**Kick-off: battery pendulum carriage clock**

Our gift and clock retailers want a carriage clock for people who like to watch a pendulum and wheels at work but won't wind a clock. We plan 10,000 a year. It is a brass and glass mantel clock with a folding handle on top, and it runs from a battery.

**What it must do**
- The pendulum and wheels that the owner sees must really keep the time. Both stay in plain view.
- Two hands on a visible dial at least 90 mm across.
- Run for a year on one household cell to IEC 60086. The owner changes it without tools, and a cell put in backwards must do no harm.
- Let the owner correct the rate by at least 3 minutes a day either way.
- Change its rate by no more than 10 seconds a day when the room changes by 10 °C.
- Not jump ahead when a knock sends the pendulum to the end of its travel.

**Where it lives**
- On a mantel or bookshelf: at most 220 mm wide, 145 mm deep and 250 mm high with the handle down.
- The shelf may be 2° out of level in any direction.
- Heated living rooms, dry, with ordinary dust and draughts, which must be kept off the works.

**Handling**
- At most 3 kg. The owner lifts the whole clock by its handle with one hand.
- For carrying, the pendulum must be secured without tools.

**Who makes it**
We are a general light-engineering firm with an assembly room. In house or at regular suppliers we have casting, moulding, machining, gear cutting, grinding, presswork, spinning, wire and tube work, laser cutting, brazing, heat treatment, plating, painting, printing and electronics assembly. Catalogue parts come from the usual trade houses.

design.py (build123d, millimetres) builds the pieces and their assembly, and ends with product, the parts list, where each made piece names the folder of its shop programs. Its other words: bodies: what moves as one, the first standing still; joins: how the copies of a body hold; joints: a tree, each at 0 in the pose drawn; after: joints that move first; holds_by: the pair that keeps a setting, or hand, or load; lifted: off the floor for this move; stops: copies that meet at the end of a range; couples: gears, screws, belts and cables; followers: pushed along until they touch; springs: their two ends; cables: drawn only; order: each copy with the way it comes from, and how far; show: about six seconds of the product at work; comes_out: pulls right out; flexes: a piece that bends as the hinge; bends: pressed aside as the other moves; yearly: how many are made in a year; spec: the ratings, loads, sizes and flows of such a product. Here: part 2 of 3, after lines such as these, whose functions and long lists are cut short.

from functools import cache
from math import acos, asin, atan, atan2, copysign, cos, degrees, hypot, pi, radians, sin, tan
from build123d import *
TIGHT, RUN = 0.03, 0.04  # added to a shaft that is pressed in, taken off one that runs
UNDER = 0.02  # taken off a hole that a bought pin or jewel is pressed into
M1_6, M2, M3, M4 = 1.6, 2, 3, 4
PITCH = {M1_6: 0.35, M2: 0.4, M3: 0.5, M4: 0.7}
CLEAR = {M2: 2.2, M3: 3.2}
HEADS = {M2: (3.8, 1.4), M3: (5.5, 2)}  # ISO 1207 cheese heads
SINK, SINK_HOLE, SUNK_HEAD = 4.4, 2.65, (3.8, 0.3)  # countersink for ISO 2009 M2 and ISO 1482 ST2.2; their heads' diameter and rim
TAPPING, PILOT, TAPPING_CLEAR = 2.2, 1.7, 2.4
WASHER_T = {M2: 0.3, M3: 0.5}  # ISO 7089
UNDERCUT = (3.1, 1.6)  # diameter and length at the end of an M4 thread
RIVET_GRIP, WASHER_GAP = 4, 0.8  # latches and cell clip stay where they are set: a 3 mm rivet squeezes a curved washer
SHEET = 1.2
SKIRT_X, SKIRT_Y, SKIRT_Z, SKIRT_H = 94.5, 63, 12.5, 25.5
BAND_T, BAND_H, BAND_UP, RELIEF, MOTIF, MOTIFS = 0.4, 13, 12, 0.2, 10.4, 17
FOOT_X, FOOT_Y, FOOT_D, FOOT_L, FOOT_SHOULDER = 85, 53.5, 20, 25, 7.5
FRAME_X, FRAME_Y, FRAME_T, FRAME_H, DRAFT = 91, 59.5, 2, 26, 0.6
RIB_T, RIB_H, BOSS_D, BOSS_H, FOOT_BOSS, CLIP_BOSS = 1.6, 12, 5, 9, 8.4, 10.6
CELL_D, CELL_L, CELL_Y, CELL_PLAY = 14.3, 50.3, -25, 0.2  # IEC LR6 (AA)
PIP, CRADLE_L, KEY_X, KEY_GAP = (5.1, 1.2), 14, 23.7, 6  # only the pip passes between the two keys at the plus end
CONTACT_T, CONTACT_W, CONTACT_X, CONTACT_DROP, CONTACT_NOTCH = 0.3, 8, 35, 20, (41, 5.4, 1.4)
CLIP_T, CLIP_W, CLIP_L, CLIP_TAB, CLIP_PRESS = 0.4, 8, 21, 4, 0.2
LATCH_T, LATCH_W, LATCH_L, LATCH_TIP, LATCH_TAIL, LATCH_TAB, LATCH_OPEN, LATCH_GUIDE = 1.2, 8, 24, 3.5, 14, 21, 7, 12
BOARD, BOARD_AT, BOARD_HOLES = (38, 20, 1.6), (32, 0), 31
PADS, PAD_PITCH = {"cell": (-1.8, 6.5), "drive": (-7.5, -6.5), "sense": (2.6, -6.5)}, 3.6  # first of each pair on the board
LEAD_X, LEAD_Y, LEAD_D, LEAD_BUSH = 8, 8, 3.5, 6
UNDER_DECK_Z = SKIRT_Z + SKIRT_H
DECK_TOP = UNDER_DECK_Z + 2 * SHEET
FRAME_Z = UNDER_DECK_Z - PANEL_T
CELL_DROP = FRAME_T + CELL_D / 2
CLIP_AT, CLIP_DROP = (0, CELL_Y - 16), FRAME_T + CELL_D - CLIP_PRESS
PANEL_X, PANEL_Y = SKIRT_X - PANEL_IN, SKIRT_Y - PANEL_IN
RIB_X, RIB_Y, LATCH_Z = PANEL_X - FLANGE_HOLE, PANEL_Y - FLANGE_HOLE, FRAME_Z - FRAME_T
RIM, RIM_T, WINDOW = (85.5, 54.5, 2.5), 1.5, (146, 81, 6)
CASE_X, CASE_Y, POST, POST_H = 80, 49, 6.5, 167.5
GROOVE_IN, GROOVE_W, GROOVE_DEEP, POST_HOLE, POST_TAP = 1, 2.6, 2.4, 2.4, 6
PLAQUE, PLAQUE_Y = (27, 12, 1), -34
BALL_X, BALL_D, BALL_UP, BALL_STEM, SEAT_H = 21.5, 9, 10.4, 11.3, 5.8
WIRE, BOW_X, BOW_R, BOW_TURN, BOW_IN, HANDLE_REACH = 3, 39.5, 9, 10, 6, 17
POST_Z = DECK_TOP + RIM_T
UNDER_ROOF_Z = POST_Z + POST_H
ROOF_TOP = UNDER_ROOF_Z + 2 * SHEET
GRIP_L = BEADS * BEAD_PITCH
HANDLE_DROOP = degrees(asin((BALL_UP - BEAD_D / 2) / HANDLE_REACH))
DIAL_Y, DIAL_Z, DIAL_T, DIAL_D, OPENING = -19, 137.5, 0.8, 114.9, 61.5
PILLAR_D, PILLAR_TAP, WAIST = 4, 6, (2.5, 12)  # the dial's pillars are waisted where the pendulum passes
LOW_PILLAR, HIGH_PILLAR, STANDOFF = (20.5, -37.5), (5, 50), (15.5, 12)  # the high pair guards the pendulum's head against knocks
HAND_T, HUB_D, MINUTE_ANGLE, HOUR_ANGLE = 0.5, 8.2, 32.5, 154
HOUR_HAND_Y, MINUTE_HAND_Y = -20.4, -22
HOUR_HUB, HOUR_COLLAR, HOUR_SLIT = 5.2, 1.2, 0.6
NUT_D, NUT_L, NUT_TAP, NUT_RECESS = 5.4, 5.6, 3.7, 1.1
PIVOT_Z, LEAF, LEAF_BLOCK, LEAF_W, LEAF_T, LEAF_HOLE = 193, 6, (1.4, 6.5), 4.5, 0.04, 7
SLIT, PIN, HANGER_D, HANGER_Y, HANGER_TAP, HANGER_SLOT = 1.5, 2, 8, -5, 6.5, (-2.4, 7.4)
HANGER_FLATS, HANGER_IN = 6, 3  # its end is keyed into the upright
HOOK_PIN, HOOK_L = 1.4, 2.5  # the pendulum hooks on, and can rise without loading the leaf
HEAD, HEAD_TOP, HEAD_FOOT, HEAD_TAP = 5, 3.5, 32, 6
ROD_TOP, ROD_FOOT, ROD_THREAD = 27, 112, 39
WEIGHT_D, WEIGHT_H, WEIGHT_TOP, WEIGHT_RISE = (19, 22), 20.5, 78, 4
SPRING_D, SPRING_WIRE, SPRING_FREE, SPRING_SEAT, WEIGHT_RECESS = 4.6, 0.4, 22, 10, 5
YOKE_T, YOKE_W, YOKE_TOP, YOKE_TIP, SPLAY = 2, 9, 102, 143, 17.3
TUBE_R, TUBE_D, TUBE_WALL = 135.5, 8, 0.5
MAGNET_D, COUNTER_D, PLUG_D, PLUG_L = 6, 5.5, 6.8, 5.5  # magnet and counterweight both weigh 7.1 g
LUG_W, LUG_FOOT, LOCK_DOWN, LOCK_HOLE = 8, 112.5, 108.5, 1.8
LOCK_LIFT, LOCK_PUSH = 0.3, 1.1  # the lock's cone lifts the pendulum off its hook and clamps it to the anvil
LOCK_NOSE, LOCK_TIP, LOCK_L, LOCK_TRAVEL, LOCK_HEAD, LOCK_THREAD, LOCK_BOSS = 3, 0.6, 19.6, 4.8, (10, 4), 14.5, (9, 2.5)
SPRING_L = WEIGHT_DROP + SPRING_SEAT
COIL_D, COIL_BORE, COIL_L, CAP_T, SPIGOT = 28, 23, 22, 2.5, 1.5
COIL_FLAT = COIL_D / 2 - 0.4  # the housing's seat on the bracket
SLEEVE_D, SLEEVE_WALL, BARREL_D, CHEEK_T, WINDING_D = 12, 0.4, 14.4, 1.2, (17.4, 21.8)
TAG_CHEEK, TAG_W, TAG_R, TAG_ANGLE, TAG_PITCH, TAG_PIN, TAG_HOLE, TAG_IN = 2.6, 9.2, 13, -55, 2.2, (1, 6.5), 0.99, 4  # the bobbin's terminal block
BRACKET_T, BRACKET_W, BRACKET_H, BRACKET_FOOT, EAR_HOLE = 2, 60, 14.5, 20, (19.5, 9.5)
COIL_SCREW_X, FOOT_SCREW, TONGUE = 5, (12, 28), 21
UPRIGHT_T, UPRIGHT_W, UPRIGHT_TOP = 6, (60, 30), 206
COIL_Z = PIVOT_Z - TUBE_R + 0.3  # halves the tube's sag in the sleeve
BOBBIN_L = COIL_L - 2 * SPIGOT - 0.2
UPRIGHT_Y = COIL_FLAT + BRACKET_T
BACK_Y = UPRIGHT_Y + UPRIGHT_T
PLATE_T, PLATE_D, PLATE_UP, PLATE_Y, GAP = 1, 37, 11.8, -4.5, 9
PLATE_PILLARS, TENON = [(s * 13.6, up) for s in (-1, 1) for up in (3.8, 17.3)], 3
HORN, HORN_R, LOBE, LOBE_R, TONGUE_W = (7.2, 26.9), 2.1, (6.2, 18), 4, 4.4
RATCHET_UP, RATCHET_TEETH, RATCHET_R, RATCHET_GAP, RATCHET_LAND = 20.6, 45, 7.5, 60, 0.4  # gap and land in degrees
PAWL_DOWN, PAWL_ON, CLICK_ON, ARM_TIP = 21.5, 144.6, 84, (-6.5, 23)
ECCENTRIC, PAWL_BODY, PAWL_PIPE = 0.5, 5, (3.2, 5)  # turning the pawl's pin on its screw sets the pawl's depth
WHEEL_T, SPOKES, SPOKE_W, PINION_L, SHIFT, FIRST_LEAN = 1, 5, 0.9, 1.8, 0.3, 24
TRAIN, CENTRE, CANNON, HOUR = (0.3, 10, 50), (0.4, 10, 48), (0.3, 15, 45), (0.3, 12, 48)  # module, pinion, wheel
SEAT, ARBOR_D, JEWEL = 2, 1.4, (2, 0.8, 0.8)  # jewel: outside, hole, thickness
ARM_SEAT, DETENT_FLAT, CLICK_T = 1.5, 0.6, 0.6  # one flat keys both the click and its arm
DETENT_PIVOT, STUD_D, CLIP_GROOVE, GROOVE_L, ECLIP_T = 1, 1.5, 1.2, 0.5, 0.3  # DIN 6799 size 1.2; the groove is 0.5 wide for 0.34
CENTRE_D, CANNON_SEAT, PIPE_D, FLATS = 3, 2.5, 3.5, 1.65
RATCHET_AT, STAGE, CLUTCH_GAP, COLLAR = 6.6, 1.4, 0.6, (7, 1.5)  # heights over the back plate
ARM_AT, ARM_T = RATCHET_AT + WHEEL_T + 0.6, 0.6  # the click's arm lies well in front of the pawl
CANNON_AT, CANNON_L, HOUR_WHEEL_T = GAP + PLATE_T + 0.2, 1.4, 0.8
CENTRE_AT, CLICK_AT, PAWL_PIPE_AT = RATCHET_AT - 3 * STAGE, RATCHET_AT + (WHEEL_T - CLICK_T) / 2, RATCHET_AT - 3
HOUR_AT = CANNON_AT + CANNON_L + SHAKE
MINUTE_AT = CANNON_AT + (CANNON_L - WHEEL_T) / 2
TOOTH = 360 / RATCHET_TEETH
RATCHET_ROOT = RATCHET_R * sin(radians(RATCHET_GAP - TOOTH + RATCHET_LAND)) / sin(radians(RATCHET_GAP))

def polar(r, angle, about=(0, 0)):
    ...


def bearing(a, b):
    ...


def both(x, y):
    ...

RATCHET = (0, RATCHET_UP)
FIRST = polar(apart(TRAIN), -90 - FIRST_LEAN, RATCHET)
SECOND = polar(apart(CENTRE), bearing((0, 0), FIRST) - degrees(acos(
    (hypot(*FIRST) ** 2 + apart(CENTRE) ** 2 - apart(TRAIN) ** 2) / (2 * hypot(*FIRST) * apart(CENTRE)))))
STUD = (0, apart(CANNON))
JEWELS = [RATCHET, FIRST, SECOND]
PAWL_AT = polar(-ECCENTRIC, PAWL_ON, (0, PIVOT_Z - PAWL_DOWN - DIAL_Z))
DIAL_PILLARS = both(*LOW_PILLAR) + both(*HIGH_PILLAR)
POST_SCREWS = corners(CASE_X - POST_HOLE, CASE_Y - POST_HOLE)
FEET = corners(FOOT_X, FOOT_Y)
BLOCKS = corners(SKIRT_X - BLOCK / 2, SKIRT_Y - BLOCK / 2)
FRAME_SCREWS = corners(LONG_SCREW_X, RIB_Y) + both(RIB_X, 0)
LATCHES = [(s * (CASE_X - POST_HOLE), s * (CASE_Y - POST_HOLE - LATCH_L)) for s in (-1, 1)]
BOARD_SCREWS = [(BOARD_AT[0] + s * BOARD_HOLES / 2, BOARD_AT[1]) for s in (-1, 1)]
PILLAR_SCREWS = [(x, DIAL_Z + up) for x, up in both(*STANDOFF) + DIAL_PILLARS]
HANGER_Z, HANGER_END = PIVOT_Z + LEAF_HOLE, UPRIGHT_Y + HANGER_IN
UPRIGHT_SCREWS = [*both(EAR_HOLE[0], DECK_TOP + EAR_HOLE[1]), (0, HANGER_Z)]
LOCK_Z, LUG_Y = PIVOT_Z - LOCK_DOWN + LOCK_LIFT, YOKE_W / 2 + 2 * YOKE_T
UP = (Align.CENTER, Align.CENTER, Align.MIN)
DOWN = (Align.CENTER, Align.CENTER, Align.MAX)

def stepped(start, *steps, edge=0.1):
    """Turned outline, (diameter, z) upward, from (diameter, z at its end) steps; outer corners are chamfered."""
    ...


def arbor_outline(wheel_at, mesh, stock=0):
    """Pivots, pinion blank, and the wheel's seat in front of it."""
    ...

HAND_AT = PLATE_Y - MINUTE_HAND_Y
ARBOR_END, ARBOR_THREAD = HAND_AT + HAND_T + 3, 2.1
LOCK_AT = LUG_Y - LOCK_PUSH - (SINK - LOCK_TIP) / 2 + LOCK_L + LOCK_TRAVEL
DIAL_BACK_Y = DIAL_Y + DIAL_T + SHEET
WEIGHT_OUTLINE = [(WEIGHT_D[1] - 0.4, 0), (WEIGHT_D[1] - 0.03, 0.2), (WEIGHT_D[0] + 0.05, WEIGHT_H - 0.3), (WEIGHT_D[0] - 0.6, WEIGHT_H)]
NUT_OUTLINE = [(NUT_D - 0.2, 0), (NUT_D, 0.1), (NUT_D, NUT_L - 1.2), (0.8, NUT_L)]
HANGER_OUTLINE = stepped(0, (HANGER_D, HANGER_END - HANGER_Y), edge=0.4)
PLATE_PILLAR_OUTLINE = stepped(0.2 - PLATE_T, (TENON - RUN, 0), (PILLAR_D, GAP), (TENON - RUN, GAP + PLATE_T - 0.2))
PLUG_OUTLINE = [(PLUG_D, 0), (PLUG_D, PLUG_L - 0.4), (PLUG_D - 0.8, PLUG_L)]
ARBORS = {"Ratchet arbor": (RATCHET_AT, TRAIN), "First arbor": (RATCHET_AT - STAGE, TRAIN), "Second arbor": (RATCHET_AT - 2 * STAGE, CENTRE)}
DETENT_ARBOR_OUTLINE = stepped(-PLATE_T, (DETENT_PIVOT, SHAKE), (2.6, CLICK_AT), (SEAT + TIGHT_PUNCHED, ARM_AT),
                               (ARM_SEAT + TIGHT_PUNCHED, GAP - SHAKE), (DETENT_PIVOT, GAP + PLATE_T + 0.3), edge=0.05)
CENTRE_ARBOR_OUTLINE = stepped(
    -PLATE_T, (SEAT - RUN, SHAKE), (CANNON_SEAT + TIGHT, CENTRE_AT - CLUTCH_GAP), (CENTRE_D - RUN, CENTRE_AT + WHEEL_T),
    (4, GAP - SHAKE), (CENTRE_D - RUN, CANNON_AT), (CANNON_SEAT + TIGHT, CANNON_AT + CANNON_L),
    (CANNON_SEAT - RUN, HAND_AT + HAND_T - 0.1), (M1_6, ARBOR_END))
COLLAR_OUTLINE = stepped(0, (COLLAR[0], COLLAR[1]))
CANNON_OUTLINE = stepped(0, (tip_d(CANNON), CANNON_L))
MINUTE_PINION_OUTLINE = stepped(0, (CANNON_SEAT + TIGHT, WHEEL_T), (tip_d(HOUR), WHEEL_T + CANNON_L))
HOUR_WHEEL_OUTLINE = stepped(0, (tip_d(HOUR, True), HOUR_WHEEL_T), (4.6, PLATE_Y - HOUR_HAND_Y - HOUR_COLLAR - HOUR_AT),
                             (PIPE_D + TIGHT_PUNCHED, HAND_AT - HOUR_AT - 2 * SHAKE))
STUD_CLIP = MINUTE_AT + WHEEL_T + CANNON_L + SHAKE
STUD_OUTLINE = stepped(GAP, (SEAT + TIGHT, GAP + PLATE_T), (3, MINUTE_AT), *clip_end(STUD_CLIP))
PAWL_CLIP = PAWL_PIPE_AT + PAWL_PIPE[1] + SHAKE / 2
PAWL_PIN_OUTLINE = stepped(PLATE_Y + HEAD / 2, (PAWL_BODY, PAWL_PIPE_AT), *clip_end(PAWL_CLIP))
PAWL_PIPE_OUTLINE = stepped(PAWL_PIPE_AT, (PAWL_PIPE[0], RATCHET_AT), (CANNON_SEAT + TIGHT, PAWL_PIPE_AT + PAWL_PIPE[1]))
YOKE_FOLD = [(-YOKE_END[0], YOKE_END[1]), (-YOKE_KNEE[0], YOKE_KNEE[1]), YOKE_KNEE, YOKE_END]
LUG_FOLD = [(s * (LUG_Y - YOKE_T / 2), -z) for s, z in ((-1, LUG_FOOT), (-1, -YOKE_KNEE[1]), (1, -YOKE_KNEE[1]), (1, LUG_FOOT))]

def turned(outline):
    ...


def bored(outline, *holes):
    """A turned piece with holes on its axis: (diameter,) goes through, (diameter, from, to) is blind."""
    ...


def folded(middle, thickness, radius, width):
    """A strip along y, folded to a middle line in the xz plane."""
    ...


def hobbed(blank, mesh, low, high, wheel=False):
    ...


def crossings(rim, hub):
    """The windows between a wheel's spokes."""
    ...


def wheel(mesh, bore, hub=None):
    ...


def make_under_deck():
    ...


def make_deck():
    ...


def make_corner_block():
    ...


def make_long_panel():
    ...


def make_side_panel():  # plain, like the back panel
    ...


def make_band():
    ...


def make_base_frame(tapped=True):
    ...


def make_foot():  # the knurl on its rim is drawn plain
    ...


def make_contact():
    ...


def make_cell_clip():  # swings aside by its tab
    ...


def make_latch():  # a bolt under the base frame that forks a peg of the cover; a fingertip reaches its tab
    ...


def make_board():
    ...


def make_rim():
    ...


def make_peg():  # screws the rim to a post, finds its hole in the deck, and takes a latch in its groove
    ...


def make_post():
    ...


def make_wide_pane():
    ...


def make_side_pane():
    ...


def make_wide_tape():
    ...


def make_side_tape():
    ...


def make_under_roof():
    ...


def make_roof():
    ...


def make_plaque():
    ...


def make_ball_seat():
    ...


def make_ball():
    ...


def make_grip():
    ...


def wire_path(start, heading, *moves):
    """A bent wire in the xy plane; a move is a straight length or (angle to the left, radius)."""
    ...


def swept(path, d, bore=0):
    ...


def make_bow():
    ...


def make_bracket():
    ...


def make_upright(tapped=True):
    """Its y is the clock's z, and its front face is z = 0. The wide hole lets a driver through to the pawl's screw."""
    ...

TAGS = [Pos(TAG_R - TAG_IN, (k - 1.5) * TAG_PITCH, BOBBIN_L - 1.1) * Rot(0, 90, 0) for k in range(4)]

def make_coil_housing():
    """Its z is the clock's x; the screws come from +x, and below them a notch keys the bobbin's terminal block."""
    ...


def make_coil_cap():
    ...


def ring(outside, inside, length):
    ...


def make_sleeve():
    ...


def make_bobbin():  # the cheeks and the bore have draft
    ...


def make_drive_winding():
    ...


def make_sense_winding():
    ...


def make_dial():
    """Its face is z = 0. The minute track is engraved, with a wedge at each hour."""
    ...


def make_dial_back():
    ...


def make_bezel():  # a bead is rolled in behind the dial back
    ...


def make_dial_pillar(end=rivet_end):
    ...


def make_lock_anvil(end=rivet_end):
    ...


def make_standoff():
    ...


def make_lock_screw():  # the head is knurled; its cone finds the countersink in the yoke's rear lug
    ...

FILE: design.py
# Pendulum

def make_hanger():
    """Its z runs from the upright toward the dial. The slot is long enough to unhook the spring in it."""
    with BuildPart() as hanger:
        add(bored(HANGER_OUTLINE, (M3, 0, HANGER_TAP)))
        with Locations(*both(HANGER_FLATS / 2 + 1, 0)):
            Box(2, HANGER_D, HANGER_IN + 0.2, align=UP, mode=Mode.SUBTRACT)
        with BuildSketch(Plane.XZ):
            with Locations((0, HANGER_END - sum(HANGER_SLOT) / 2)):
                SlotCenterToCenter(HANGER_SLOT[1] - HANGER_SLOT[0], SLIT, rotation=90)
        extrude(amount=HANGER_D, both=True, mode=Mode.SUBTRACT)
        with Locations(Pos(-HANGER_D / 2, 0, HANGER_END) * Rot(0, -90, 0)):
            Hole(M2 / 2)
            CounterSinkHole(CLEAR[M2] / 2, SINK / 2, HANGER_D / 2, counter_sink_angle=90)
    return hanger.part

def make_spring_block():  # the lower end of the suspension spring, with the pin for the hook
    with BuildPart() as block:
        with Locations((0, 0, -LEAF / 2)):
            Box(LEAF_BLOCK[0], LEAF_W, LEAF_BLOCK[1], align=DOWN)
        with Locations((0, 0, -LEAF_HOLE)):
            Cylinder(HOOK_PIN / 2, HEAD, rotation=(0, 90, 0))
    return block.part


def make_suspension_spring():
    with BuildPart() as spring:
        Box(LEAF_T, LEAF_W, LEAF)
        with Locations((0, 0, LEAF / 2)):
            Box(LEAF_BLOCK[0], LEAF_W, LEAF_BLOCK[1], align=UP)
        with Locations(Pos(0, 0, LEAF_HOLE) * Rot(0, 90, 0)):
            Hole((M2 + RUN) / 2)
    return spring.part


SLIT_FOOT = LEAF / 2 + LEAF_BLOCK[1] + HOOK_L + 0.2
HOOK_TOP = LEAF_HOLE + (SLIT - HOOK_PIN) / 2


def make_pendulum_head():  # each cheek has a hook that opens to the back
    with BuildPart() as head:
        with Locations((0, 0, -HEAD_TOP)):
            Box(HEAD, HEAD, HEAD_FOOT - HEAD_TOP, align=DOWN)
        Box(SLIT, HEAD, SLIT_FOOT, align=DOWN, mode=Mode.SUBTRACT)
        with BuildSketch(Plane.YZ):
            with Locations((0, -HOOK_TOP - HOOK_L / 2)):
                SlotCenterToCenter(HOOK_L, SLIT, rotation=90)
            with Locations((HEAD / 2, -HOOK_TOP - HOOK_L)):
                Rectangle(HEAD, SLIT)
        extrude(amount=HEAD, both=True, mode=Mode.SUBTRACT)
        with Locations(Pos(0, 0, -PAWL_DOWN) * Rot(90, 0, 0)):
            Hole(CLEAR[M2] / 2)
        with Locations((0, 0, -HEAD_FOOT)):
            Cylinder(M3 / 2, HEAD_TAP, align=UP, mode=Mode.SUBTRACT)
    return head.part


def make_rod():
    return turned(stepped(-ROD_FOOT, (M3, -ROD_TOP), edge=0.3))


def make_weight():
    return bored(WEIGHT_OUTLINE, (M3,), (WEIGHT_RECESS, 0, SPRING_SEAT))


def make_rating_spring():  # keeps the weight's thread tight
    return ring(SPRING_D, SPRING_D - 2 * SPRING_WIRE, SPRING_L)


TUBE_ENDS = [Rot(0, -s * SPLAY, 0) * Pos(0, 0, -TUBE_R) * Rot(0, s * 90, 0) for s in (-1, 1)]


def make_yoke():
    with BuildPart() as yoke:
        add(folded(YOKE_FOLD, YOKE_T, YOKE_T, YOKE_W))
        add(Rot(0, 0, 90) * folded(LUG_FOLD, YOKE_T, YOKE_T, LUG_W))  # two lugs for the lock
        with Locations((0, 0, -YOKE_TOP)):
            Hole(M3 / 2, YOKE_T)
        with Locations(Pos(0, LUG_Y, -LOCK_DOWN) * Rot(-90, 0, 0)):
            CounterSinkHole(LOCK_HOLE / 2, SINK / 2, YOKE_T, counter_sink_angle=90)
        with Locations(*[end * Pos(0, 0, YOKE_T) for end in TUBE_ENDS]):
            CounterSinkHole(SINK_HOLE / 2, SINK / 2, YOKE_T, counter_sink_angle=90)
    return yoke.part


TUBE_PATH = (polar(TUBE_R, -90 - SPLAY), -SPLAY, (2 * SPLAY, TUBE_R))
CORE_ARC = SPLAY - degrees((PLUG_L + 0.2) / TUBE_R)


def core_path(d):  # the cores are glued to the tube's floor
    radius = TUBE_R + (TUBE_D - d) / 2 - TUBE_WALL - RUN
    return (0, -radius), 0, (CORE_ARC, radius)


def make_tube():
    return swept(wire_path(*TUBE_PATH), TUBE_D, TUBE_D - 2 * TUBE_WALL)


def make_magnet():  # fills one half of the tube
    return swept(wire_path(*core_path(MAGNET_D)), MAGNET_D)


def make_counterweight():  # fills the other half
    return swept(wire_path(*core_path(COUNTER_D)), COUNTER_D)


def make_plug():
    return bored(PLUG_OUTLINE, (M2,))


def make_pawl_pin():  # its body is knurled, and tapped off centre
    with BuildPart() as pin:
        add(turned(PAWL_PIN_OUTLINE))
        with Locations((*polar(ECCENTRIC, PAWL_ON), PLATE_Y + HEAD / 2)):
            Cylinder(M2 / 2, NUT_TAP, align=UP, mode=Mode.SUBTRACT)
    return pin.part


def make_pawl_pipe():  # keeps the pawl in the ratchet's plane
    return bored(PAWL_PIPE_OUTLINE, (STUD_D + 0.1,))


def lever(pivot, boss, bore, *blades, thickness=WHEEL_T, flat=None):
    """A flat lever about its pivot; its blades are given in the dial's coordinates."""
    with BuildPart() as piece:
        with BuildSketch():
            Circle(boss)
            for points in blades:
                Polygon(*[(x - pivot[0], y - pivot[1]) for x, y in points], align=None)
            Circle(bore / 2, mode=Mode.SUBTRACT)
            if flat:
                with Locations((flat + 0.25, 0)):
                    Rectangle(0.5, bore)
        extrude(amount=thickness)
    return piece.part


def tapering(root, tip, wide, narrow):
    way = bearing(root, tip)
    return [polar(wide / 2, way - 90, root), polar(narrow / 2, way - 90, tip), polar(narrow / 2, way + 90, tip), polar(wide / 2, way + 90, root)]

def make_pawl():
    nose = polar(RATCHET_R - (RATCHET_R - RATCHET_ROOT) * ((PAWL_ON - CLICK_ON) % TOOTH) / TOOTH + 0.03, PAWL_ON, RATCHET)
    return lever(PAWL_AT, 2.1, CANNON_SEAT, [
        nose, polar(1.4, PAWL_ON - 50, nose), polar(0.8, -30, PAWL_AT), polar(0.8, 150, PAWL_AT),
        polar(2.2, PAWL_ON - 24, nose), polar(1.3, PAWL_ON - 12, nose)], tapering(PAWL_AT, polar(6.5, 60, PAWL_AT), 1.2, 1))


def make_click():
    nose = polar(RATCHET_ROOT + 0.04, CLICK_ON - 0.3, RATCHET)
    return lever(HORN, 1.8, SEAT, [
        nose, polar(7.8, CLICK_ON - 8, RATCHET), polar(8, CLICK_ON - 36, RATCHET), HORN,
        polar(10.6, CLICK_ON - 38, RATCHET), polar(9, CLICK_ON - 8, RATCHET), polar(8.1, CLICK_ON - 1.5, RATCHET)], thickness=CLICK_T, flat=DETENT_FLAT)


def make_click_arm():
    """Its weight keeps the click in the teeth."""
    return lever(HORN, 1.8, ARM_SEAT, tapering(HORN, ARM_TIP, 2.6, 1), thickness=ARM_T, flat=DETENT_FLAT)


# Movement

PLATE_HOLES = [(JEWEL[0] - UNDER, JEWELS), (TENON, PLATE_PILLARS), (DETENT_PIVOT + 0.1, [HORN])]

FRONT_HOLES = PLATE_HOLES + [(CENTRE_D, [(0, 0)]), (SEAT, [STUD]), (PIN - UNDER, [(-HORN[0], HORN[1])])]
BACK_HOLES = PLATE_HOLES + [(SEAT, [(0, 0)]), (CLEAR[M2], both(*STANDOFF))]


def movement_plate(holes):
    with BuildPart() as plate:
        with BuildSketch() as outline:
            with Locations((0, PLATE_UP)):
                Circle(PLATE_D / 2)
            with Locations(*both(*LOBE)):
                Circle(LOBE_R, mode=Mode.SUBTRACT)
            side = [polar(LOBE_R, 8, LOBE), (HORN[0] + 1.4, HORN[1] - 3), HORN, polar(PLATE_D, bearing((0, PLATE_UP), HORN), (0, PLATE_UP))]
            Polygon(*side, *[(-x, y) for x, y in side[::-1]], align=None, mode=Mode.SUBTRACT)
            with Locations(*both(*HORN)):
                Circle(HORN_R)
            with Locations((0, (RATCHET_UP + PLATE_UP) / 2)):
                SlotCenterToCenter(RATCHET_UP - PLATE_UP, TONGUE_W, rotation=90)
            for d, places in holes:
                with Locations(*places):
                    Circle(d / 2, mode=Mode.SUBTRACT)
        extrude(amount=PLATE_T)
    return plate.part


def make_front_plate():
    return movement_plate(FRONT_HOLES)


def make_back_plate():  # of the front plate's outline
    return movement_plate(BACK_HOLES)


def make_plate_pillar():
    return bored(PLATE_PILLAR_OUTLINE, (M2,))


def make_ratchet_wheel():  # its teeth are blanked with the bore in a close die, not cut on a dividing head
    with BuildPart() as ratchet:
        with BuildSketch():
            Polygon(*[polar(r, k * TOOTH + on) for k in range(RATCHET_TEETH) for r, on in ((RATCHET_ROOT, 0), (RATCHET_R, 0), (RATCHET_R, RATCHET_LAND))], align=None)
            Circle(SEAT / 2, mode=Mode.SUBTRACT)
            add(crossings(RATCHET_ROOT - 1, 2.2), mode=Mode.SUBTRACT)
        extrude(amount=WHEEL_T)
    return ratchet.part


def make_train_wheel():
    return wheel(TRAIN, SEAT, 2.2)


def make_centre_wheel():
    return wheel(CENTRE, CENTRE_D)


def make_minute_wheel():
    return wheel(CANNON, CANNON_SEAT)


def arbor(name):
    wheel_at, mesh = ARBORS[name]
    return hobbed(turned(arbor_outline(wheel_at, mesh)), mesh, wheel_at - PINION_L, wheel_at)


def make_ratchet_arbor():
    return arbor("Ratchet arbor")


def make_first_arbor():
    return arbor("First arbor")


def make_second_arbor():
    return arbor("Second arbor")


def make_detent_arbor():
    with BuildPart() as detent:
        add(turned(DETENT_ARBOR_OUTLINE))
        with Locations((DETENT_FLAT + 1, 0, CLICK_AT)):
            Box(2, 4, GAP, align=UP, mode=Mode.SUBTRACT)
    return detent.part


def make_centre_arbor():
    with BuildPart() as centre:
        add(turned(CENTRE_ARBOR_OUTLINE))
        with Locations(*[(s * (FLATS / 2 + 1), 0, HAND_AT) for s in (-1, 1)]):
            Box(2, 4, HAND_T, align=UP, mode=Mode.SUBTRACT)
    return centre.part


def make_collar():
    return bored(COLLAR_OUTLINE, (CANNON_SEAT,))


def make_cannon_pinion():
    return hobbed(bored(CANNON_OUTLINE, (CANNON_SEAT,)), CANNON, 0, CANNON_L)


def make_minute_pinion():
    return hobbed(bored(MINUTE_PINION_OUTLINE, (STUD_D + 0.1,)), HOUR, WHEEL_T, WHEEL_T + CANNON_L)


def make_hour_wheel():
    return hobbed(bored(HOUR_WHEEL_OUTLINE, (CANNON_SEAT,)), HOUR, 0, HOUR_WHEEL_T, True)


def make_stud():
    return turned(STUD_OUTLINE)


def blade(half):
    """A symmetric outline, from (half width, height) pairs."""
    return [*half, *[(-x, y) for x, y in half[::-1]]]


def make_minute_hand():
    with BuildPart() as hand:
        with BuildSketch():
            Circle(HUB_D / 2)
            Polygon(*blade([(0.7, 3.5), (1.2, 5.8), (0.8, 7), (1.8, 9), (1.6, 18), (1.2, 20.5), (0.8, 28), (1.45, 29.3), (1.45, 30.3), (0.9, 32.2),
                            (1.7, 33.4), (0.7, 36), (0.45, 49.3)]), align=None)
            Polygon((1, 15), (3.6, 14), (3.5, 17.2), (1, 17.6), align=None)
            Polygon((-1, 17), (-1, 20.5), (-2.9, 19.2), align=None)
            for y, across, along, dot_x, dot in ((12.5, 4, 4.4, -1.5, 1.5), (24, 3, 4.4, 1.2, 1.15)):
                with Locations((0, y)):
                    Ellipse(across, along)
                    Ellipse(across - 1, along - 1.1, mode=Mode.SUBTRACT)
                with Locations((dot_x * 1.2, y)):
                    Circle(dot)
            with BuildSketch(mode=Mode.SUBTRACT):
                Circle(CANNON_SEAT / 2 + 0.06)
                Rectangle(FLATS + 0.15, HUB_D, mode=Mode.INTERSECT)
        extrude(amount=HAND_T)
    return hand.part


def make_hour_hand():
    with BuildPart() as hand:
        with BuildSketch():
            Circle(HOUR_HUB / 2)
            Polygon(*blade([(0.7, 2.2), (0.7, 3.5), (0.8, 5.6), (1.6, 7.2), (1.6, 8.4), (0.5, 11.3), (0.6, 13), (2, 18.5), (0.7, 24), (0.7, 26.4), (1.35, 28.4), (0.45, 28.8),
                            (0.8, 30.6), (0.4, 32.5), (0.4, 35)]), align=None)
            for y, width in ((12.9, 4.6), (25.2, 4)):
                with Locations((0, y)):
                    SlotOverall(width, 1.9)
            with Locations(*both(1.4, 16)):
                Ellipse(1.75, 2.9)
            for side in (-1, 1):
                Polygon(*[(side * x, y) for x, y in ((1.5, 18), (7, 19.6), (5.9, 22.4), (1.5, 19.6))[::side]], align=None)
            with Locations(*both(5.1, 18)):
                Circle(2.5)
                Circle(1.6, mode=Mode.SUBTRACT)
            with Locations(*both(3.9, 17.7), *both(2.6, 18.1)):
                Circle(0.85)
            with Locations(*both(1.4, 15.9)):
                Ellipse(0.9, 1.9, mode=Mode.SUBTRACT)
            Polygon((-1.05, 19.2), (1.05, 19.2), (0.15, 22.8), (-0.15, 22.8), align=None, mode=Mode.SUBTRACT)
        extrude(amount=HAND_T)
        Cylinder((PIPE_D + HAND_T) / 2, HOUR_COLLAR, align=DOWN)  # drawn collar
        Hole(PIPE_D / 2)
        with Locations((HOUR_HUB / 2, 0)):  # slit, so that it springs onto its pipe and can be slipped round
            Box(HOUR_HUB, HOUR_SLIT, HOUR_HUB, mode=Mode.SUBTRACT)
    return hand.part


def make_hand_nut():
    return bored(NUT_OUTLINE, (M1_6, 0, NUT_TAP), (CANNON_SEAT + 0.1, 0, NUT_RECESS))


# Standard parts

def screw(d, length, head, high, slot=True):
    """Slotted cheese or pan head, bearing on z = 0."""
    with BuildPart() as piece:
        Cylinder(head / 2, high, align=UP)
        fillet(piece.edges().group_by(Axis.Z)[-1], high / 4)
        with Locations((0, 0, high)):
            Box(head, d / 4, high, mode=Mode.SUBTRACT)
        Cylinder(d / 2, length, align=DOWN)
    return piece.part


def sunk_screw(d, length):
    """Slotted countersunk head, flush with z = 0."""
    head, rim = SUNK_HEAD
    with BuildPart() as piece:
        add(turned([(d, -length), (d, (d - head) / 2 - rim), (head, -rim), (head, 0)]))
        Box(head, 0.5, 1, mode=Mode.SUBTRACT)
    return piece.part


def nut(flats, high):
    with BuildPart() as piece:
        with BuildSketch():
            RegularPolygon(flats / 2, 6, major_radius=False)
            Circle(M3 / 2, mode=Mode.SUBTRACT)
        extrude(amount=high)
    return piece.part


def make_e_clip():
    with BuildPart() as clip:
        add(ring(3.2, CLIP_GROOVE, ECLIP_T))
        Box(1, 2, 1, align=(Align.CENTER, Align.MIN, Align.CENTER), mode=Mode.SUBTRACT)
    return clip.part


def bowed_washer(outside, bore, thick, gap):
    """A spring washer that stands on z = 0, drawn a tenth into each side of its gap."""
    high = gap + 0.2
    with BuildPart() as washer:
        with BuildSketch(Plane.XZ):
            with BuildLine():
                ThreePointArc((-outside / 2, thick / 2), (0, high - thick / 2), (outside / 2, thick / 2))
            trace(line_width=thick)
        extrude(amount=outside, both=True)
        Cylinder(outside / 2 - 0.05, 2 * high, mode=Mode.INTERSECT)
        Hole(bore / 2)
    return Pos(0, 0, -0.1) * washer.part


def make_friction_washer():  # presses with 1 N, so that the hands slip at 0.8 N mm, before the train is driven back
    return bowed_washer(6.2, 3.4, 0.06, CLUTCH_GAP)


def make_curved_washer():
    return bowed_washer(7, CLEAR[M3], 0.1, WASHER_GAP)


def make_cell():
    return turned([(CELL_D, 0), (CELL_D, CELL_L - PIP[1]), (PIP[0], CELL_L - PIP[1]), (PIP[0], CELL_L)])


def make_rivet():
    """Semi-tubular, as set: the head bears on z = 0, and the end is rolled over."""
    end = -RIVET_GRIP - 0.6
    return bored([(4, end), (4.5, -RIVET_GRIP), (M3, -RIVET_GRIP), (M3, 0), (5.5, 0), (5.5, 0.2), (0, 0.9, 5.8)], (2.1, end, end + 1.5))


def facing(x, y, z, turn=0):
    """A place whose z points to the viewer; turn is anticlockwise from the front."""
    return Pos(x, y, z) * Rot(90, 0, 0) * Rot(0, 0, turn)


def on_plate(at, height, turn=0):
    """A place in the movement, so far in front of the back plate's inner face."""
    return facing(at[0], PLATE_Y - height, DIAL_Z + at[1], turn)


def gap_toward(at, mate, mesh):
    return bearing(at, mate) + 180 / mesh[2]


FLIP = Rot(180, 0, 0)
ALONG_X = Rot(0, 90, 0)
PIVOT = Pos(0, 0, PIVOT_Z)
COIL = Location(Plane((0, 0, COIL_Z), x_dir=(0, 1, 0), z_dir=(1, 0, 0)))
BOBBIN = COIL * Rot(0, 0, TAG_ANGLE) * Pos(0, 0, -BOBBIN_L / 2)
HANDLE = Pos(0, 0, ROOF_TOP + BALL_UP) * Rot(-HANDLE_DROOP, 0, 0)
MIDDLE = (0, 0)
RIVET_ENDS = [*[(x, y, FRAME_Z - RIVET_GRIP) for x, y in LATCHES], (*CLIP_AT, FRAME_Z - CLIP_DROP - CLIP_T - WASHER_GAP)]

if __name__ == "__main__":
    m2x4, m2x8, m2x10 = (screw(M2, length, *HEADS[M2]) for length in (4, 8, 10))
    m3x8, m3x12 = (screw(M3, length, *HEADS[M3]) for length in (8, 12))
    sunk4, sunk6, sunk_tapping = sunk_screw(M2, 4), sunk_screw(M2, 6), sunk_screw(TAPPING, 9.5)
    tapping, m3_nut = screw(TAPPING, 6.5, 4, 1.3), nut(5.5, 2.4)
    m2_washer, m3_washer, jewel = ring(5, CLEAR[M2], WASHER_T[M2]), ring(7, CLEAR[M3], WASHER_T[M3]), ring(*JEWEL)
    long_panel, side_panel, train_wheel, e_clip = make_long_panel(), make_side_panel(), make_train_wheel(), make_e_clip()
    wide_places, side_places = ([Rot(0, 0, turn + k) * facing(0, GROOVE_IN + GROOVE_W - 0.2 - half, POST_Z + POST_H / 2) for k in (0, 180)]
                                for half, turn in ((CASE_Y, 0), (CASE_X, -90)))
    assembly = Compound(children=[
        Pos(0, 0, UNDER_DECK_Z) * make_under_deck(),  # Under deck-1
        Pos(0, 0, UNDER_DECK_Z + SHEET) * make_deck(),  # Deck-1
        *[Pos(x, y, UNDER_DECK_Z) * make_corner_block() for x, y in BLOCKS],  # Corner block
        *[Rot(0, 0, turn) * Pos(-PANEL_Y, 0, UNDER_DECK_Z) * long_panel for turn in (90, -90)],  # Long panel
        *[Rot(0, 0, turn) * Pos(-PANEL_X, 0, UNDER_DECK_Z) * side_panel for turn in (0, 180)],  # Side panel
        facing(0, -PANEL_Y, SKIRT_Z + BAND_UP) * make_band(),  # Band-1
        Pos(0, 0, FRAME_Z) * make_base_frame(),  # Base frame-1
        *[Pos(x, y, UNDER_DECK_Z + SHEET) * sunk6 for x, y in BLOCKS],  # Block screw
        *[Pos(x, y, UNDER_DECK_Z + SHEET) * sunk_tapping for x, y in FRAME_SCREWS],  # Frame screw
        *[Pos(x, y, 0) * make_foot() for x, y in FEET],  # Foot
        *[Pos(0, CELL_Y, FRAME_Z) * Rot(0, 0, turn) * make_contact() for turn in (180, 0)],  # Contact
        Pos(KEY_X + PIP[1] - CELL_L, CELL_Y, FRAME_Z - CELL_DROP) * ALONG_X * make_cell(),  # Cell-1
        Pos(*CLIP_AT, FRAME_Z - CLIP_DROP) * Rot(0, 0, -90) * make_cell_clip(),  # Cell clip-1
        *[Pos(*at, LATCH_Z) * Rot(0, 0, turn) * make_latch() for at, turn in zip(LATCHES, (-90, 90))],  # Latch
        *[Pos(x, y, z + RIVET_GRIP) * make_rivet() for x, y, z in RIVET_ENDS],  # Rivet
        *[Pos(*at) * make_curved_washer() for at in RIVET_ENDS],  # Curved washer
        Pos(*BOARD_AT, FRAME_Z - BOSS_H) * FLIP * make_board(),  # Board-1
        *[Pos(x, y, FRAME_Z - CONTACT_DROP - CONTACT_T) * FLIP * tapping for x, y in both(CONTACT_X, CELL_Y)],  # Tapping screw
        *[Pos(x, y, FRAME_Z - BOSS_H - BOARD[2]) * FLIP * tapping for x, y in BOARD_SCREWS],  # Tapping screw
        Pos(0, COIL_FLAT, DECK_TOP) * Rot(0, 0, 90) * make_bracket(),  # Bracket-1
        *[Pos(x, y, UNDER_DECK_Z) * FLIP * m3x8 for x, y in both(*FOOT_SCREW)],  # Bracket screw
        *[Pos(x, y, DECK_TOP + BRACKET_T) * m3_nut for x, y in both(*FOOT_SCREW)],  # Bracket nut
        COIL * make_coil_housing(),  # Coil housing-1
        *[COIL * Rot(turn, 0, 0) * Pos(0, 0, COIL_L / 2) * make_coil_cap() for turn in (180, 0)],  # Coil cap
        BOBBIN * make_bobbin(),  # Bobbin-1
        *[BOBBIN * tag * turned(stepped(0, TAG_PIN)) for tag in TAGS],  # Coil pin
        COIL * Pos(0, 0, 0.1 - BOBBIN_L / 2) * make_sleeve(),  # Sleeve-1
        COIL * Pos(0, 0, CHEEK_T - BOBBIN_L / 2) * make_drive_winding(),  # Drive winding-1
        COIL * Pos(0, 0, CHEEK_T - BOBBIN_L / 2) * make_sense_winding(),  # Sense winding-1
        *[facing(x, UPRIGHT_Y, z) * FLIP * sunk4 for x, z in both(COIL_SCREW_X, COIL_Z)],  # Coil screw

        facing(0, UPRIGHT_Y, 0) * make_upright(),  # Upright-1
        *[facing(x, COIL_FLAT, z, 60) * m3x12 for x, z in UPRIGHT_SCREWS[:2]],  # Upright screw
        facing(0, BACK_Y + WASHER_T[M3], HANGER_Z) * FLIP * m3x8,  # Hanger screw-1
        *[facing(x, BACK_Y, z) * FLIP * m3_washer for x, z in UPRIGHT_SCREWS],  # Washer
        *[facing(x, BACK_Y + WASHER_T[M3], z) * FLIP * m3_nut for x, z in UPRIGHT_SCREWS[:2]],  # Nut
        facing(0, HANGER_END, HANGER_Z) * make_hanger(),  # Hanger-1
        facing(0, LOCK_AT, LOCK_Z) * make_lock_screw(),  # Lock screw-1
        PIVOT * make_suspension_spring(),  # Suspension spring-1
        PIVOT * make_spring_block(),  # Spring block-1
        Pos(-HANGER_D / 2, 0, HANGER_Z) * Rot(0, -90, 0) * sunk_screw(M2, 8),  # Spring screw-1
        PIVOT * make_pendulum_head(),  # Pendulum head-1
        PIVOT * make_rod(),  # Rod-1

        PIVOT * Pos(0, 0, -WEIGHT_TOP - WEIGHT_H) * make_weight(),  # Weight-1
        PIVOT * Pos(0, 0, -YOKE_TOP) * make_rating_spring(),  # Rating spring-1
        PIVOT * make_yoke(),  # Yoke-1
        PIVOT * Pos(0, 0, -YOKE_TOP - YOKE_T) * FLIP * m3_nut,  # Nut-3
        facing(0, 0, PIVOT_Z) * make_tube(),  # Tube-1
        facing(0, 0, PIVOT_Z) * make_magnet(),  # Magnet-1
        facing(0, 0, PIVOT_Z, -CORE_ARC) * make_counterweight(),  # Counterweight-1
        *[PIVOT * end * FLIP * make_plug() for end in TUBE_ENDS],  # Plug
        *[PIVOT * end * Pos(0, 0, YOKE_T) * sunk6 for end in TUBE_ENDS],  # Plug screw
        on_plate(PAWL_AT, 0) * make_pawl_pin(),  # Pawl pin-1
        facing(0, HEAD / 2, PIVOT_Z - PAWL_DOWN) * FLIP * m2x8,  # Pawl screw-1
        on_plate(PAWL_AT, 0) * make_pawl_pipe(),  # Pawl pipe-1
        on_plate(PAWL_AT, RATCHET_AT) * make_pawl(),  # Pawl-1
        on_plate(PAWL_AT, PAWL_CLIP + 0.05) * e_clip,  # E-clip-1
        on_plate(MIDDLE, -PLATE_T) * make_back_plate(),  # Back plate-1
        on_plate(MIDDLE, GAP) * make_front_plate(),  # Front plate-1
        *[on_plate(at, height) * jewel for height in (-JEWEL[2], GAP) for at in JEWELS],  # Jewel
        *[on_plate(at, 0) * make_plate_pillar() for at in PLATE_PILLARS],  # Plate pillar
        *[on_plate(at, -PLATE_T) * FLIP * m2x4 for at in PLATE_PILLARS],  # Plate screw
        *[on_plate(at, GAP + PLATE_T, 40 if at[0] < 0 else -50) * m2x4 for at in PLATE_PILLARS],  # Plate screw
        *[on_plate(at, 0) * m2x4 for at in both(*STANDOFF)],  # Plate screw
        *[facing(x, UPRIGHT_Y, DIAL_Z + up) * make_standoff() for x, up in both(*STANDOFF)],  # Standoff
        on_plate((-HORN[0], HORN[1]), ARM_AT) * turned(stepped(0, (PIN, 3), edge=0.3)),  # Guard pin-1
        on_plate(HORN, 0) * make_detent_arbor(),  # Detent arbor-1
        on_plate(HORN, CLICK_AT) * make_click(),  # Click-1
        on_plate(HORN, ARM_AT) * make_click_arm(),  # Click arm-1
        on_plate(RATCHET, 0, bearing(RATCHET, FIRST)) * make_ratchet_arbor(),  # Ratchet arbor-1
        on_plate(RATCHET, RATCHET_AT, CLICK_ON) * make_ratchet_wheel(),  # Ratchet wheel-1
        on_plate(FIRST, 0, bearing(FIRST, SECOND)) * make_first_arbor(),  # First arbor-1
        on_plate(FIRST, RATCHET_AT - STAGE, gap_toward(FIRST, RATCHET, TRAIN)) * train_wheel,  # Train wheel-1
        on_plate(SECOND, 0, bearing(SECOND, MIDDLE)) * make_second_arbor(),  # Second arbor-1
        on_plate(SECOND, RATCHET_AT - 2 * STAGE, gap_toward(SECOND, FIRST, TRAIN)) * train_wheel,  # Train wheel-2
        on_plate(MIDDLE, CENTRE_AT, gap_toward(MIDDLE, SECOND, CENTRE)) * make_centre_wheel(),  # Centre wheel-1
        on_plate(MIDDLE, 0, -MINUTE_ANGLE) * make_centre_arbor(),  # Centre arbor-1
        on_plate(MIDDLE, CENTRE_AT - CLUTCH_GAP) * make_friction_washer(),  # Friction washer-1
        on_plate(MIDDLE, CENTRE_AT - CLUTCH_GAP - COLLAR[1]) * make_collar(),  # Collar-1
        on_plate(MIDDLE, CANNON_AT, 90) * make_cannon_pinion(),  # Cannon pinion-1
        on_plate(STUD, 0) * make_stud(),  # Stud-1
        on_plate(STUD, MINUTE_AT, gap_toward(STUD, MIDDLE, CANNON)) * make_minute_wheel(),  # Minute wheel-1
        on_plate(STUD, MINUTE_AT, -90) * make_minute_pinion(),  # Minute pinion-1
        on_plate(STUD, STUD_CLIP + 0.05, 180) * e_clip,  # E-clip-2
        on_plate(MIDDLE, HOUR_AT, gap_toward(MIDDLE, STUD, HOUR)) * make_hour_wheel(),  # Hour wheel-1
        facing(0, HOUR_HAND_Y, DIAL_Z, -HOUR_ANGLE) * make_hour_hand(),  # Hour hand-1
        facing(0, MINUTE_HAND_Y, DIAL_Z, -MINUTE_ANGLE) * make_minute_hand(),  # Minute hand-1
        facing(0, MINUTE_HAND_Y - HAND_T, DIAL_Z) * make_hand_nut(),  # Hand nut-1
        facing(0, DIAL_Y, DIAL_Z) * make_dial(),  # Dial-1
        facing(0, DIAL_BACK_Y, DIAL_Z) * make_dial_back(),  # Dial back-1
        facing(0, DIAL_Y, DIAL_Z) * make_bezel(),  # Bezel-1
        *[facing(x, UPRIGHT_Y, DIAL_Z + up) * make_dial_pillar() for x, up in DIAL_PILLARS],  # Dial pillar
        facing(0, -LUG_Y - LOCK_PUSH, LOCK_Z) * make_lock_anvil(),  # Lock anvil-1
        *[facing(x, BACK_Y, z) * FLIP * m2_washer for x, z in PILLAR_SCREWS],  # Pillar washer
        *[facing(x, BACK_Y + WASHER_T[M2], z) * FLIP * m2x10 for x, z in PILLAR_SCREWS],  # Pillar screw
        Pos(0, 0, DECK_TOP) * make_rim(),  # Rim-1
        *[Pos(x, y, POST_Z) * Rot(0, 0, 90 * k) * make_post() for k, (x, y) in enumerate(POST_SCREWS)],  # Post
        *[Pos(x, y, DECK_TOP) * make_peg() for x, y in POST_SCREWS],  # Peg
        *[place * make_wide_pane() for place in wide_places],  # Wide pane
        *[place * make_wide_tape() for place in wide_places],  # Wide tape
        *[place * make_side_pane() for place in side_places],  # Side pane
        *[place * make_side_tape() for place in side_places],  # Side tape
        Pos(0, 0, UNDER_ROOF_Z) * make_under_roof(),  # Under roof-1
        *[Pos(x, y, UNDER_ROOF_Z + SHEET) * sunk6 for x, y in POST_SCREWS],  # Roof screw
        Pos(0, 0, UNDER_ROOF_Z + SHEET) * make_roof(),  # Roof-1
        Pos(0, PLAQUE_Y, ROOF_TOP) * make_plaque(),  # Plaque-1
        *[Pos(x, y, ROOF_TOP) * make_ball_seat() for x, y in both(BALL_X, 0)],  # Ball seat
        *[Rot(0, 0, turn) * Pos(BALL_X, 0, ROOF_TOP + BALL_UP) * make_ball() for turn in (180, 0)],  # Ball
        *[Pos(x, y, UNDER_ROOF_Z) * FLIP * m3_nut for x, y in both(BALL_X, 0)],  # Nut
        *[HANDLE * Rot(0, turn, 0) * make_bow() for turn in (180, 0)],  # Bow
        HANDLE * Pos(-GRIP_L / 2, HANDLE_REACH, 0) * ALONG_X * make_grip(),  # Grip-1
    ])


def thread(d, start, end, male=True, pitch=None):
    """A thread along z, or between two points."""
    ends = [[0, 0, z] if isinstance(z, (int, float)) else list(z) for z in (start, end)]
    return {"male": male, "d": d, "pitch": pitch or PITCH[d], "from": ends[0], "to": ends[1]}


def made(names, material, finish, **more):
    return {name: {"folder": name.lower().replace(" ", "_"), "material": material, "finish": finish, **more} for name in names.split(", ")}


def bought(names, what, material="brass", finish="brass", **more):
    return {name: {"bought": what, "material": material, "finish": finish, **more} for name in names.split(", ")}


def copies(name, *numbers):
    return [f"{name}-{k}" for k in (numbers if len(numbers) > 1 else range(1, numbers[0] + 1))]


def put(names, way=None, travel=30, **more):
    return {"put": names.split(", ") if isinstance(names, str) else names, **({"from": way, "travel": travel} if way else {}), **more}


def group(name, *steps):
    return {"group": name, "steps": list(steps)}


def arbor_joint(name, at, **more):
    return {"name": name, "type": "hinge", "on": "frame", "moves": name, "at": [at[0], PLATE_Y, DIAL_Z + at[1]], "axis": FRONT, **more}


def geared(follows, drive, mesh, *pair):
    return {"follows": follows, "drive": drive, "ratio": -mesh[1] / mesh[2], "between": list(pair)}


def pad(pair, k, height):
    return [BOARD_AT[0] + PADS[pair][0] + k * PAD_PITCH, BOARD_AT[1] - PADS[pair][1], FRAME_Z - BOSS_H - height]


def lead(d, colour, *through):
    return {"d": d, "finish": f"{colour} plastic", "through": [["frame", at, way] for at, way in through]}


def coil_leads(k, winding_d, end, colour):
    """A winding's end runs in the bobbin's channel to its pin; from there a lead runs through the bush to the back of the board."""
    start, rim = (list((BOBBIN * Pos(r, 0, BOBBIN_L - TAG_CHEEK + 0.3)).position) for r in (winding_d / 2, TAG_R))
    root, tip = (list((BOBBIN * TAGS[k] * Pos(0, 0, along)).position) for along in (TAG_IN + 0.5, TAG_PIN[1]))
    x, y = polar(0.7, 90 * k - 135, (LEAD_X, LEAD_Y))
    return [{**lead(0.1, colour, (start, TAG_WAY), (rim, TAG_WAY), (root, TAG_WAY)), "finish": "copper"},
            lead(0.5, colour, (tip, BELOW), ([x, y, DECK_TOP], BELOW), ([x, y, LATCH_Z], BELOW), ([x + 6, y, FRAME_Z - 5], RIGHT), (end, BELOW))]


def cell_lead(side, end, colour):
    low = FRAME_Z - CONTACT_DROP - CONTACT_T / 2
    return lead(1, colour, ([side * CONTACT_X, CELL_Y + CONTACT_W / 2, low], BEHIND), ([side * CONTACT_X, CELL_Y + 10, low], BEHIND), (end, ABOVE))


FRONT, BEHIND, ABOVE, BELOW, LEFT, RIGHT = [0, -1, 0], [0, 1, 0], [0, 0, 1], [0, 0, -1], [-1, 0, 0], [1, 0, 0]
ARM_WAY = [[s * cos(radians(SPLAY)), 0, sin(radians(SPLAY))] for s in (-1, 1)]
SWUNG_IN, TAG_WAY = {"at": [0, 0, PIVOT_Z], "axis": FRONT}, [0, *polar(1, TAG_ANGLE)]
LEAN = -degrees(LOCK_PUSH / (LEAF_HOLE + LOCK_DOWN + PILLAR_D / 2 - 0.1))
UNLATCHED = {"latch 1": LATCH_OPEN, "latch 2": LATCH_OPEN}
GLAZED = [(f"{side} pane-{k}", f"{side} tape-{k}") for side in ("Wide", "Side") for k in (1, 2)]
STRIP, BAR, STEEL = "brass C260", "brass C360", "steel C45"

product = {
    "name": "Battery pendulum mantel clock",
    "yearly": 10000,
    "pieces": {
        **made("Under deck, Deck, Long panel, Side panel, Band, Rim, Under roof, Roof, Plaque, Bow, Bracket, Dial back, Sleeve, "
               "Latch, Counterweight, Click arm, Front plate, Back plate, Ratchet wheel, Train wheel, Centre wheel, Minute wheel", STRIP, "brass"),
        **made("Corner block, Post, Ball seat, Ball, Grip, Coil housing, Coil cap, Standoff, Hanger, Plug, Plate pillar, "
               "Pawl pipe, Collar, Cannon pinion, Minute pinion, Hour wheel", BAR, "brass"),
        **made("Ratchet arbor, First arbor, Second arbor, Detent arbor, Stud, Pawl pin", STEEL, "steel"),
        **made("Pawl, Click", "spring steel", "steel"),
        **made("Dial pillar, Lock anvil", STRIP, "brass", set=True),
        **made("Peg", BAR, "brass", threads=[thread(M2, POST_TAP, RIM_T)]),
        **made("Centre arbor", STEEL, "steel", threads=[thread(M1_6, ARBOR_END, ARBOR_END - ARBOR_THREAD)]),
        **made("Hand nut", BAR, "brass", threads=[thread(M1_6, NUT_RECESS, NUT_TAP, False)]),
        **made("Foot", BAR, "brass", threads=[thread(M4, FOOT_L, FOOT_SHOULDER + UNDERCUT[1])]),
        **made("Lock screw", BAR, "brass", threads=[thread(M4, UNDERCUT[1], LOCK_THREAD)]),
        **made("Rod", "stainless steel 430", "steel", threads=[thread(M3, -ROD_TOP, -ROD_TOP - HEAD_TAP), thread(M3, -ROD_FOOT, ROD_THREAD - ROD_FOOT)]),  # expands half as much as brass
        **made("Pendulum head", BAR, "brass", threads=[thread(M3, -HEAD_FOOT, HEAD_TAP - HEAD_FOOT, False)]),
        **made("Weight", BAR, "brass", threads=[thread(M3, SPRING_SEAT, WEIGHT_H, False)]),
        **made("Yoke", STRIP, "brass", threads=[thread(M3, -YOKE_TOP, -YOKE_TOP - YOKE_T, False)]),
        **made("Upright", "acrylic", "clear", threads=[thread(M4, (0, LOCK_Z, 0), (0, LOCK_Z, -UPRIGHT_T - LOCK_BOSS[1]), False)]),
        **made("Bezel", STRIP, "brass", set=True),
        **made("Tube", STRIP, "nickel"),
        **made("Dial", STRIP, "#e6e2c4 paint"),
        **made("Hour hand", "steel DC01", "blackened steel"),
        **made("Minute hand", "spring steel", "blackened steel"),
        **made("Base frame", "ABS", "black plastic", threads=[thread(M4, (x, y, -FRAME_H), (x, y, 0), False) for x, y in FEET]),
        **made("Bobbin", "PA6", "white plastic"),
        **made("Contact, Cell clip", "phosphor bronze", "phosphor bronze", flexible=True),
        **made("Rating spring", "stainless steel 304", "stainless steel"),
        **made("Board", "FR4", "green plastic"),
        **bought("Wide pane, Side pane", "bevelled glass pane, 3 mm", "glass", "clear"),
        **bought("Wide tape, Side tape", "self-adhesive silicone glazing tape 2 x 1, from the roll", "silicone", "clear"),
        **bought("Jewel", "ruby hole jewel 2 x 0.8 x 0.8", "ruby", "#a01830 plastic", grams=0.01),
        **bought("Magnet", "AlNiCo 2 arc magnet 6 x 35, poles at its ends", "steel", "steel", grams=7.1),
        **bought("Suspension spring", "pendulum suspension spring 19 x 4.5 x 0.04, brass ends", "spring steel", "steel", flexible=True),
        **bought("Spring block", "pendulum suspension spring 19 x 4.5 x 0.04, brass ends"),  # the lower end of the same unit, drawn apart
        # The wire is bought and wound on the bobbin here; each winding is drawn as a ring
        **bought("Drive winding", "enamelled copper wire 0.063, coil of 3000 turns, 830 ohms", "copper", "copper", grams=4.3),
        **bought("Sense winding", "enamelled copper wire 0.063, coil of 5000 turns, 1700 ohms", "copper", "copper", grams=8.6),

        **bought("E-clip", "E-clip DIN 6799 size 1.2, brass-plated", "spring steel", "brass", flexible=True),
        **bought("Friction washer", "curved spring washer 3.4 x 6.2 x 0.06, free height 1.1, 1 N at 0.6", "spring steel", "steel", flexible=True),
        **bought("Curved washer", "curved spring washer 3.2 x 7 x 0.1, free height 1.2, 5 N at 0.8", "spring steel", "steel", flexible=True),
        **bought("Coil pin", "knurled solder terminal pin 1 x 6.5, tinned", finish="steel"),
        **bought("Rivet", "steel pivot rivet 3 x 6, semi-tubular, as set", "zinc steel", "zinc steel", grams=0.37, set=True),
        **bought("Plate screw", "slotted cheese head screw ISO 1207 M2 x 4", threads=[thread(M2, 0, -4)]),
        **bought("Pawl screw", "slotted cheese head screw ISO 1207 M2 x 8", threads=[thread(M2, 0, -8)]),
        **bought("Pillar screw", "slotted cheese head screw ISO 1207 M2 x 10", threads=[thread(M2, 0, -10)]),
        **bought("Bracket screw, Hanger screw", "slotted cheese head screw ISO 1207 M3 x 8", threads=[thread(M3, 0, -8)]),
        **bought("Upright screw", "slotted cheese head screw ISO 1207 M3 x 12", threads=[thread(M3, 0, -12)]),
        **bought("Coil screw", "slotted countersunk screw ISO 2009 M2 x 4", threads=[thread(M2, -1.2, -4)]),
        **bought("Spring screw", "slotted countersunk screw ISO 2009 M2 x 8", threads=[thread(M2, -1.2, -8)]),
        **bought("Roof screw, Plug screw", "slotted countersunk screw ISO 2009 M2 x 6", threads=[thread(M2, -1.2, -6)]),
        **bought("Block screw", "slotted countersunk screw ISO 2009 M2 x 6, A2-70", "stainless steel 304", "stainless steel", threads=[thread(M2, -1.2, -6)]),
        **bought("Frame screw", "slotted countersunk tapping screw ISO 1482 ST2.2 x 9.5", "steel", "zinc steel", threads=[thread(TAPPING, -1.1, -9.5, pitch=-0.8)]),
        **bought("Tapping screw", "slotted pan head tapping screw ISO 1481 ST2.2 x 6.5", "steel", "zinc steel", threads=[thread(TAPPING, 0, -6.5, pitch=-0.8)]),
        **bought("Nut, Bracket nut", "ISO4032 M3"),
        **bought("Washer", "ISO7089 M3"),
        **bought("Pillar washer", "ISO7089 M2"),
        "Cell": {"bought": "CELL AA"},
        "Guard pin": {"bought": "ISO2338 2x3"},
    },
